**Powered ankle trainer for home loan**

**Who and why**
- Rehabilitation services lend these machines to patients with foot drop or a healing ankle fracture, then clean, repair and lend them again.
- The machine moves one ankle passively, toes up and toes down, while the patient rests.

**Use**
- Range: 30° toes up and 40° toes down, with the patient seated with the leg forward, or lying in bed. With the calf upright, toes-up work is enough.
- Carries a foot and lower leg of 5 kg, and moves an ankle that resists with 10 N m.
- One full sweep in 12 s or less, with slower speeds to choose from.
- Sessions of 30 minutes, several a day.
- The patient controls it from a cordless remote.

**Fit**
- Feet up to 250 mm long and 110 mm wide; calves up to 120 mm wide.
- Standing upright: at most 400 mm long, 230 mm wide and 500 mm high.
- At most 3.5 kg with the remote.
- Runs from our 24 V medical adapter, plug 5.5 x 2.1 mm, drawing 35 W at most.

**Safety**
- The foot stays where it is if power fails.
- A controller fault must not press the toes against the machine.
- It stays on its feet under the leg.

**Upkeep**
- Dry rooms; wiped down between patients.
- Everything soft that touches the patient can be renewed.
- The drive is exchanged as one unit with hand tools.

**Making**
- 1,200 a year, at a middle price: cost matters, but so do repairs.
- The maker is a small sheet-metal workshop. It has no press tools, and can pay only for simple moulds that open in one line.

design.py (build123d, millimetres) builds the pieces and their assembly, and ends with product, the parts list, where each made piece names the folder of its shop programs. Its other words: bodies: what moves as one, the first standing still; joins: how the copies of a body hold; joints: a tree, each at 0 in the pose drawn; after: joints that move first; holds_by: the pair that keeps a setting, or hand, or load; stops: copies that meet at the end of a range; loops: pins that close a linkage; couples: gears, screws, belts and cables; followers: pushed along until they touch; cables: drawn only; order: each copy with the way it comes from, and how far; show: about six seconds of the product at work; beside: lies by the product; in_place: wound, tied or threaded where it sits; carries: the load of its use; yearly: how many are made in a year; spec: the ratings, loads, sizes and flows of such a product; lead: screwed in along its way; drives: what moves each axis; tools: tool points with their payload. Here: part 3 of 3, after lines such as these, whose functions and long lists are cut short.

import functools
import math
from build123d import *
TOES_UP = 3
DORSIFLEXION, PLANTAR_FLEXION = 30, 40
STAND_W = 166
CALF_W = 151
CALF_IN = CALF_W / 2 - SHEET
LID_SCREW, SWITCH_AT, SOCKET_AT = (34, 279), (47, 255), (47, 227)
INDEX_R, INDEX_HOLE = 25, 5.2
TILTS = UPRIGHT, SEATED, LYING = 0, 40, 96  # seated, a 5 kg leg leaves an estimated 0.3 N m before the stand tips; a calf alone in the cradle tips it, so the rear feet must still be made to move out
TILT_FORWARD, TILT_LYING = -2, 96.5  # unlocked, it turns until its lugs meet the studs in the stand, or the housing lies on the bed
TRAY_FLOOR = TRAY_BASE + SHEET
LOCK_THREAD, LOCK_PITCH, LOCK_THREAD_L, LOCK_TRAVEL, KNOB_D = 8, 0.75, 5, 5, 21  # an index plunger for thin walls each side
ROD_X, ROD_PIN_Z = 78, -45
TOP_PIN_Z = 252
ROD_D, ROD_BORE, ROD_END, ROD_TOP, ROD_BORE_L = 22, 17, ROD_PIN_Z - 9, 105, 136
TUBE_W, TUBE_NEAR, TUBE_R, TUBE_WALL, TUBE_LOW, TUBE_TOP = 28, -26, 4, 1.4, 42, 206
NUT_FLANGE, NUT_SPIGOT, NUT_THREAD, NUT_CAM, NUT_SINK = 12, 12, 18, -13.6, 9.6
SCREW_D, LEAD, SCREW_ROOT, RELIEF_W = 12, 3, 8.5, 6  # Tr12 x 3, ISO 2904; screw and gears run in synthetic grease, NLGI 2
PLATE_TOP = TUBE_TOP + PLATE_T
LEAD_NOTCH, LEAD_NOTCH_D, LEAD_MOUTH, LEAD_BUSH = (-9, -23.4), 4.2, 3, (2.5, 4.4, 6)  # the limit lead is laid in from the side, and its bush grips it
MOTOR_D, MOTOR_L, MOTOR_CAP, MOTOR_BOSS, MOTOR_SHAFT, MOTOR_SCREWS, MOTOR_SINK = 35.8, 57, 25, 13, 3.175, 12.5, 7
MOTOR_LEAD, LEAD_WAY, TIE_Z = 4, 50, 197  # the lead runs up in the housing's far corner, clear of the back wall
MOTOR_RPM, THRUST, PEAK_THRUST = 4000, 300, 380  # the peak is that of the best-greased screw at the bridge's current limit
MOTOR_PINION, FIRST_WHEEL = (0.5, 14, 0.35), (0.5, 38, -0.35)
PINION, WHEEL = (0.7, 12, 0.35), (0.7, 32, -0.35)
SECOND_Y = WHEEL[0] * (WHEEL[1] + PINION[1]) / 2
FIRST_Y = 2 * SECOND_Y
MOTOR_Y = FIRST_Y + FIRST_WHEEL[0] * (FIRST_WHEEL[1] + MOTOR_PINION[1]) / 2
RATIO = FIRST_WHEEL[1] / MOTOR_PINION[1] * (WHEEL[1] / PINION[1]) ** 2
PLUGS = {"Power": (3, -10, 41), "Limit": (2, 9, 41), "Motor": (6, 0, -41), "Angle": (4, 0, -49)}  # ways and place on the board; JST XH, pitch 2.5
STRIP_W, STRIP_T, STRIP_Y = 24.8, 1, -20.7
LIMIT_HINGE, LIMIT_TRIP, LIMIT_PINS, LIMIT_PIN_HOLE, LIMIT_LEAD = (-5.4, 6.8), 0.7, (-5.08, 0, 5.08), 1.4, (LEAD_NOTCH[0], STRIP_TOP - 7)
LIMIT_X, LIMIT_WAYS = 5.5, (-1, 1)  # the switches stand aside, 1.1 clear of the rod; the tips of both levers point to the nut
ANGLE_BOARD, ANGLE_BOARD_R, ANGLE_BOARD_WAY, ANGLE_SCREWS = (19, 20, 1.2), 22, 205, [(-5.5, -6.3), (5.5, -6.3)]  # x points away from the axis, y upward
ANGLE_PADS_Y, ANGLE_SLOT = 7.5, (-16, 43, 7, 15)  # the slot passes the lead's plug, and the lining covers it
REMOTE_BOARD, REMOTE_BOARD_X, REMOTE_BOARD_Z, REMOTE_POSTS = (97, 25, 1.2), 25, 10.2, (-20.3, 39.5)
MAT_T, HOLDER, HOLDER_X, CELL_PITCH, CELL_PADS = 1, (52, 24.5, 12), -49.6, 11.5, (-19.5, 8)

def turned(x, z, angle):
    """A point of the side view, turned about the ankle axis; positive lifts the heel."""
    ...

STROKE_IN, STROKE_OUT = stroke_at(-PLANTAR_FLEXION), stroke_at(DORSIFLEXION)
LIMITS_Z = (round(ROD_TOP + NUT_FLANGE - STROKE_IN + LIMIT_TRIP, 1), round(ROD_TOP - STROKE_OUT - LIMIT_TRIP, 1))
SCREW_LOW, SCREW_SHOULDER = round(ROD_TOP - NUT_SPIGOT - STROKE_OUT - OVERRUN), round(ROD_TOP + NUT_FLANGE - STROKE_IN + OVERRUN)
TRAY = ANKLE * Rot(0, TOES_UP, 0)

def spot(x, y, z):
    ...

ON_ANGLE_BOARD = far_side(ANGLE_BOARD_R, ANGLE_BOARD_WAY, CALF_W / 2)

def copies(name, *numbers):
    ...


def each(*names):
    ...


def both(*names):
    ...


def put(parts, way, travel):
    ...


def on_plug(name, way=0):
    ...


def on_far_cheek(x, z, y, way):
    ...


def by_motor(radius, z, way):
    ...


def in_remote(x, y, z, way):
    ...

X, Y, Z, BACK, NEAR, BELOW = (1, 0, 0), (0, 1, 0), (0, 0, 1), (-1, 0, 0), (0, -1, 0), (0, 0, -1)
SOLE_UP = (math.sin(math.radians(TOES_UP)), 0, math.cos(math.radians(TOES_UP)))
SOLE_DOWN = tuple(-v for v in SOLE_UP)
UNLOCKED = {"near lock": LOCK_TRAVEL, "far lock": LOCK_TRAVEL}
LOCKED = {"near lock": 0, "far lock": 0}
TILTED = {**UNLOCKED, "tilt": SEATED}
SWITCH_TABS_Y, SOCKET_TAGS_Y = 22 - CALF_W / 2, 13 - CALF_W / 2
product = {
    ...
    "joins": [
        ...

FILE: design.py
        *[[copy, "Limit strip-1", "solder"] for copy in both("Limit switch")],
        ["Cell holder-1", "Remote top-1", "glue"],
    ],
    "joints": [
        *[{"name": f"{side} lock", "type": "slide", "on": "stand", "moves": f"{side} knob", "at": spot(0, s * STAND_W / 2, -INDEX_R), "axis": [0, s, 0], "range": [0, LOCK_TRAVEL],
           "holds_by": [f"Index plunger pin-{n}", f"Index plunger body-{n}"]} for side, s, n in (("near", -1, 1), ("far", 1, 2))],
        {"name": "tilt", "type": "hinge", "on": "stand", "moves": "calf", "at": spot(0, 0, 0), "axis": Y, "range": [TILT_FORWARD, TILT_LYING], "after": UNLOCKED,
         "holds_by": ["Index plunger pin-1", "Calf frame-1"]},  # both pins catch at each of TILTS; between them the disc springs hold it
        {"name": "ankle", "type": "hinge", "on": "calf", "moves": "foot", "at": spot(0, 0, 0), "axis": Y, "range": [-PLANTAR_FLEXION - TOES_UP, DORSIFLEXION - TOES_UP], "after": TILTED},  # seated or lying; upright, the angle board ends it at 5 degrees down
        {"name": "top pin", "type": "hinge", "on": "calf", "moves": "actuator", "at": spot(ROD_X, 0, TOP_PIN_Z), "axis": Y},
        {"name": "stroke", "type": "slide", "on": "actuator", "moves": "rod", "at": spot(ROD_X, 0, TUBE_LOW), "axis": BELOW, "range": [STROKE_IN, STROKE_OUT], "after": TILTED},
        *[{"name": name, "type": "hinge", "on": "actuator", "moves": body, "at": spot(ROD_X, y, PLATE_TOP), "axis": Z}
          for name, body, y in (("lead screw", "screw", 0), ("second stage", "second cluster", SECOND_Y), ("first stage", "first cluster", FIRST_Y), ("motor", "rotor", MOTOR_Y))],
        *[{"name": f"{end} limit", "type": "hinge", "on": "actuator", "moves": f"{end} lever", "at": spot(ROD_X, STRIP_Y + LIMIT_HINGE[1], z + way * LIMIT_HINGE[0]), "axis": [way, 0, 0], "range": [0, 10.5]}
          for end, z, way in zip(("upper", "lower"), LIMITS_Z, LIMIT_WAYS)],
        {"name": "power", "type": "hinge", "on": "calf", "moves": "rocker", "at": spot(SWITCH_AT[0], -CALF_W / 2, SWITCH_AT[1]), "axis": BACK, "range": [0, 20], "holds_by": each("Power switch rocker", "Power switch")},
    ],
    "stops": [{"joint": "stroke", "at": ROD_TOP - NUT_SPIGOT - SCREW_LOW, "between": each("Drive nut", "Stop washer")}],
    "loops": [{"between": ["rod", "foot"], "at": spot(ROD_X, 0, ROD_PIN_Z), "axis": Y}],
    "couples": [
        {"follows": "lead screw", "drive": "stroke", "ratio": 360 / LEAD, "between": each("Lead screw", "Drive nut")},
        {"follows": "second stage", "drive": "lead screw", "ratio": -WHEEL[1] / PINION[1], "between": ["Cluster pinion-2", "Output gear-1"]},
        {"follows": "first stage", "drive": "second stage", "ratio": -WHEEL[1] / PINION[1], "between": ["Cluster pinion-1", "Second wheel-1"]},
        {"follows": "motor", "drive": "first stage", "ratio": -FIRST_WHEEL[1] / MOTOR_PINION[1], "between": each("Motor pinion", "First wheel")},
    ],
    "followers": [{"joint": f"{end} limit", "between": [f"Limit switch lever-{n}", "Drive nut-1"], "toward": -1} for end, n in (("upper", 1), ("lower", 2))],
    "drives": [{"joint": "stroke", "by": each("Motor", "Motor shaft"), "rated": THRUST, "peak": PEAK_THRUST, "speed": round(MOTOR_RPM / 60 / RATIO * LEAD), "brake": False}],
    "tools": [{"on": "Foot tray-1", "at": list((TRAY * Pos(-90, 0, TRAY_FLOOR)).position), "payload_kg": 5}],
    # 24 V, 1.5 A from a medical adapter, which is left out: socket > green switch, which cuts all power > power plug (+24 V, ground, lamp return) > 1.25 A fuse and diode on the main board.
    # Motor, 0.9 A rated, held to 0.59 A by its shunt, which sets the peak thrust; the controller can only lower that limit, and reverses at it:
    # DRV8870 bridge > limit plug > both limit switches, each bridged by a 1000 V rectifier > motor plug, with a surge diode across it > six-core lead.
    # 3.3 V, 40 mA from the board's step-down converter: the controller with its 2.4 GHz radio; through the six-core lead, the motor's two Hall sensors;
    # through the flat four-core lead, the angle board, whose two switches go to the controller and gate the bridge's toes-down input without it.
    # 3 V, 40 mA from two AAA cells in the remote > resettable fuse and reversal diode > a bypass transistor or, under 2.9 V, the 3.3 V step-up converter > its controller and radio, keys and digits.
    # Screw and gear train are meant to hold the foot without power, so there is no brake; to be tested. Each lead to the main board has a loop, so that the lid lifts off with its plugs in.
    "cables": [
        {"d": 1.6, "finish": "red pvc", "through": [["calf", spot(SOCKET_AT[0], SOCKET_TAGS_Y, SOCKET_AT[1] + 1.5), Y], ["calf", spot(SOCKET_AT[0], -43, 239), Z], ["calf", spot(SWITCH_AT[0], SWITCH_TABS_Y, SWITCH_AT[1] - 5.5), NEAR]]},
        {"d": 1.6, "finish": "red pvc", "through": [["calf", spot(SWITCH_AT[0], SWITCH_TABS_Y, SWITCH_AT[1]), Y], ["calf", spot(53, -46.5, 243), BELOW], ["calf", spot(59, -44, 221), X], ["calf", spot(65, -41, 243), Z], on_plug("Power")]},
        {"d": 1.6, "finish": "black pvc", "through": [["calf", spot(SWITCH_AT[0], SWITCH_TABS_Y, SWITCH_AT[1] + 5.5), Y], ["calf", spot(51.5, -43, 250), BELOW], ["calf", spot(57, -41, 225), X], ["calf", spot(62.5, -41, 243), Z], on_plug("Power", -1)]},
        {"d": 1.6, "finish": "black pvc", "through": [["calf", spot(SOCKET_AT[0], SOCKET_TAGS_Y, SOCKET_AT[1] - 1.5), Y], ["calf", spot(51, -53, 217), (1, 1, -2)], ["calf", spot(60, -46, 209), (2, 1, 0)], ["calf", spot(67.5, -41, 225), Z], on_plug("Power", 1)]},
        {"d": 1.4, "finish": "black pvc", "through": [["actuator", spot(ROD_X + LIMIT_LEAD[0], STRIP_Y - STRIP_T - 0.7, LIMIT_LEAD[1]), Z], ["actuator", spot(ROD_X + LEAD_NOTCH[0], LEAD_NOTCH[1], TUBE_TOP), Z],  # a flat twin
                                                    ["actuator", spot(ROD_X + LEAD_NOTCH[0], LEAD_NOTCH[1], TUBE_TOP + LEAD_BUSH[2]), Z], ["actuator", spot(ROD_X + LEAD_NOTCH[0], TUBE_NEAR - 2, PLATE_TOP - 0.5), (0, -1, 0.6)],
                                                    ["calf", spot(ROD_X - 1, -34, 232), (1, -0.3, 0.6)], ["calf", spot(86, -45, 222), (0.8, -1, 0)], ["calf", spot(91, -52, 238), Z], on_plug("Limit")]},
        {"d": 0.9, "finish": "grey pvc", "through": [["calf", list((ON_ANGLE_BOARD * Pos(0, ANGLE_PADS_Y, ANGLE_BOARD[2] + 0.45)).position), (-0.4, 0, 1)],  # a ribbon, taped to the cheek and led up under the lining
                                                   on_far_cheek(-23, 18, CALF_W / 2 + 0.6, (0.2, 0, 1)), on_far_cheek(-18, 35, CALF_W / 2 + 0.6, (0.2, 0, 1)), on_far_cheek(-16, 52, CALF_IN - 0.5, Z),
                                                   on_far_cheek(-16, 94, CALF_IN - 0.5, (-0.1, 0, 1)), on_far_cheek(-28, 160, CALF_IN - 0.5, Z), on_far_cheek(-5, 181, CALF_IN - 0.5, X),
                                                   on_far_cheek(18, 182, CALF_IN - 0.5, X), on_far_cheek(36, 200, CALF_IN - 0.5, Z), on_far_cheek(40, 250, 70, Z), on_far_cheek(52, 262, 68, X),
                                                   on_far_cheek(68, 248, 66, (1, -0.5, 0)), on_plug("Angle")]},

        {"d": MOTOR_LEAD, "finish": "black pvc", "through": [by_motor(MOTOR_D / 2, TUBE_TOP - MOTOR_L - MOTOR_CAP / 2, (*turned(1, 0, LEAD_WAY), 1)), by_motor(23, 155, Z),
                                                             by_motor((MOTOR_D + MOTOR_LEAD) / 2 + 0.1, TIE_Z, Z), by_motor(22.5, 212, Z), by_motor(22.5, 232, Z),
                                                             ["calf", spot(92, 45, 248), (0, -1, 0)], ["calf", spot(75, 26, 249), BACK], ["calf", spot(53, 40, 249), Y],
                                                             ["calf", spot(65, 55, 249), (1, 0, 0)], on_plug("Motor")]},
        *[{"d": 1.2, "finish": f"{colour} pvc", "through": [in_remote(HOLDER_X + HOLDER[0] / 2, s * CELL_PADS[1], 7, X), in_remote(CELL_PADS[0], s * CELL_PADS[1], REMOTE_BOARD_Z, Z)]} for colour, s in (("red", 1), ("black", -1))],
    ],
    "order": [
        put("Stand-1", Z, 10), put(copies("Rubber foot", 1, 2, 3, 4), BELOW, 10), put("Magnet-1", NEAR, 10), put("Tilt stop-1", NEAR, 15), put("Tilt stop-2", Y, 15),
        {"group": "tray", "steps": [
            put("Foot tray-1", Z, 10), put("Pivot bush-1", NEAR, 10), put("Pivot bush-2", Y, 10), put("Magnet-2", Y, 10),
            put("Heel bar-1", SOLE_DOWN, 10), put(copies("Heel screw", 1, 2, 3, 4), SOLE_UP, 20), put(copies("Heel nut", 1, 2, 3, 4), SOLE_DOWN, 15),
            {"group": "heel fork", "steps": [put("Heel bracket-1", Z, 10), put(copies("Heel stud", 1, 2, 3, 4), SOLE_UP, 20), put("Pin bush-1", Y, 8), put("Pin bush-2", NEAR, 8)]},
            put("@heel fork", SOLE_UP, 60), put(copies("Heel nut", 5, 6, 7, 8), SOLE_DOWN, 15), put("Sole pad-1", SOLE_UP, 50), put("Heel pad-1", SOLE_UP, 40)]},
        {"group": "calf frame", "steps": [
            put("Calf frame-1", Z, 10), put(each("Power switch", "Power switch rocker"), NEAR, 30), put("Power socket-1", NEAR, 20), put("Socket nut-1", Y, 20),
            {"group": "top fork", "steps": [put("Top bracket-1", Z, 10), put(both("Bracket nut"), BACK, 15), put("Pin bush-3", Y, 8), put("Pin bush-4", NEAR, 8)]}, put("@top fork", BACK, 50),
            put(both("Bracket screw"), X, 20), put("Angle board-1", Y, 10), put(both("Angle board screw"), Y, 10), put("Side lining-1", Y, 20), put("Side lining-2", NEAR, 20),
            put("@tray", BELOW, 70), put("Pivot sleeve-1", Y, 20), put("Pivot sleeve-2", NEAR, 20), put("Pivot spacer-1", NEAR, 10), put("Pivot spacer-2", Y, 10), put("Ankle pad-1", Y, 15), put("Ankle pad-2", NEAR, 15)]},
        put("@calf frame", Z, 140),
        *[step for n, out, inward in ((1, NEAR, Y), (2, Y, NEAR)) for step in (
            {"group": f"pivot {n}", "steps": [put(f"Pivot pin-{n}", Z, 10), put(f"Disc spring-{2 * n}", inward, 20), put(f"Disc spring-{2 * n - 1}", inward, 20), put(f"Pivot washer-{n}", inward, 20)]},
            put(f"@pivot {n}", out, 25))],
        put(each("Index plunger body", "Index plunger pin", "Index plunger knob"), NEAR, 15), put(["Index plunger body-2", "Index plunger pin-2", "Index plunger knob-2"], Y, 15),
        {"group": "actuator", "steps": [
            put("Gear plate-1", Z, 10), put(both("Gear pin"), Z, 15), put(each("Bearing inner ring", "Bearing outer ring"), Z, 15), put("Circlip-1", Z, 10), put("Lead screw-1", BELOW, 40),
            put("Output gear-1", Z, 20), put("Gear nut, thread lock-1", Z, 10),
            {"group": "motor", "steps": [put(each("Motor", "Motor encoder cap", "Motor shaft"), Z, 10), put("Motor pinion-1", Z, 10)]}, put("@motor", BELOW, 25), put(both("Motor screw"), Z, 15),
            {"put": ["Lead tie-1"], "in_place": "tied"},
            {"group": "first cluster", "steps": [put("Cluster pinion-1", Z, 10), put("Gear bush-1", BELOW, 10), put("Gear bush-2", Z, 10), put("First wheel-1", BELOW, 10)]}, put("@first cluster", Z, 25),
            {"group": "second cluster", "steps": [put("Cluster pinion-2", Z, 10), put("Gear bush-3", BELOW, 10), put("Gear bush-4", Z, 10), put("Second wheel-1", Z, 10)]}, put("@second cluster", Z, 25),
            put("Gasket-1", Z, 25), put("Gear cover-1", Z, 25), put(copies("Cover screw", 1, 2, 3, 4), Z, 30),
            {**put("Drive nut-1", BELOW, 60), "lead": LEAD, "at": spot(ROD_X, 0, ROD_TOP)}, put("Stop washer-1", BELOW, 10), put("Stop screw-1", BELOW, 15), put("Rod-1", BELOW, 55), put("Nut pin-1", X, 6),
            {"group": "strip", "steps": [put("Limit strip-1", Z, 10), put(each("Limit switch", "Limit switch lever"), Y, 10), put(["Limit switch-2", "Limit switch lever-2"], Y, 10)]}, put("@strip", NEAR, 20),
            put("Strip screw-1", NEAR, 10), put("Lead bush-1", NEAR, 10),
            put("Actuator tube-1", BELOW, 265), put("Tube screw-1", NEAR, 10),
            {"group": "cap", "steps": [put("End cap-1", Z, 10), put("Wiper ring-1", BELOW, 10)]}, put("@cap", BELOW, 110), put("Cap screw-1", NEAR, 12)]},
        put("@actuator", BACK, 160), put("Clevis pin-2", NEAR, 36), put("Clevis pin-1", NEAR, 110), put("Pin clip-1", X, 12), put("Pin clip-2", BACK, 12),
        {"group": "cradle", "steps": [put("Calf cradle-1", Z, 10), put(copies("Clinch nut", 1, 2), Y, 10), put(copies("Clinch nut", 3, 4), NEAR, 10), put("Calf pad-1", BACK, 90)]},
        put("@cradle", Z, 110), put(copies("Cradle screw", 1, 2), NEAR, 10), put(copies("Cradle screw", 3, 4), Y, 10),
        {"group": "lid", "steps": [
            put("Housing lid-1", Z, 10), put("Lid insert-1", NEAR, 10), put("Lid insert-2", Y, 10),
            {"group": "board", "steps": [put("Main board-1", Z, 10), put([f"{name} header-1" for name in PLUGS], BELOW, 10)]}, put("@board", BELOW, 20),
            put(copies("Board screw", 1, 2, 3, 4), BELOW, 12), put([f"{name} plug-1" for name in PLUGS], BELOW, 10)]},
        put("@lid", Z, 40), put("Lid screw-1", NEAR, 10), put("Lid screw-2", Y, 10),
        {"group": "band", "steps": [put("Achilles band-1", Z, 10), put("Achilles pad-1", BACK, 40)]}, put("@band", BACK, 90),
        put(copies("Band nut", 1, 2), Y, 8), put(copies("Band nut", 3, 4), NEAR, 8), put(copies("Band screw", 1, 2), NEAR, 12), put(copies("Band screw", 3, 4), Y, 12),
        *[{"put": [copy], "in_place": "threaded"} for copy in each("Calf strap", "Shin strap", "Forefoot strap", "Heel strap")],
        {"group": "remote", "steps": [
            put("Remote bottom-1", Z, 10), put("Remote board-1", Z, 20), put(copies("Board screw", 5, 6), Z, 12), put("Keypad-1", Z, 10),
            {"group": "remote top", "steps": [put("Remote top-1", Z, 10), put("Cell holder-1", BELOW, 15)]}, put("@remote top", Z, 20), put("Remote window-1", Z, 20),
            put(copies("Remote screw", *range(3, 9)), BELOW, 12), put(both("Cell"), BELOW, 15), put("Battery door-1", BELOW, 15), put(both("Remote screw"), BELOW, 12)]},
        put("@remote", Z, 30),
    ],
    "beside": ["Remote bottom-1"],
    "show": [{"move": {"power": 20}, "seconds": 0.2},
             *[step for tilt in (SEATED, LYING) for step in (
                 {"move": UNLOCKED, "seconds": 0.2}, {"move": {"tilt": tilt}, "seconds": 0.6}, {"move": LOCKED, "seconds": 0.2},
                 {"move": {"stroke": STROKE_OUT}, "seconds": 0.5}, {"move": {"stroke": STROKE_IN}, "seconds": 1.3}, {"move": {"stroke": 0}, "seconds": 0.9})]],
    "carries": [{"on": ["Foot tray-1"], "newtons": 50}],
    "spec": {"size": [None, None, 440], "grams": 2600,
             "volts": 24, "watts": 35, "work": [{"drive": "stroke", "by": "motor", "out": "ankle", "travel": DORSIFLEXION + PLANTAR_FLEXION, "newtons": 10000, "rated": THRUST}],
             "loads": [{"on": f"{name}-1", "newtons": THRUST, "way": way, "at": spot(ROD_X, 0, z)} for name, z in (("Heel bracket", ROD_PIN_Z), ("Top bracket", TOP_PIN_Z)) for way in (Z, BELOW)]},
}
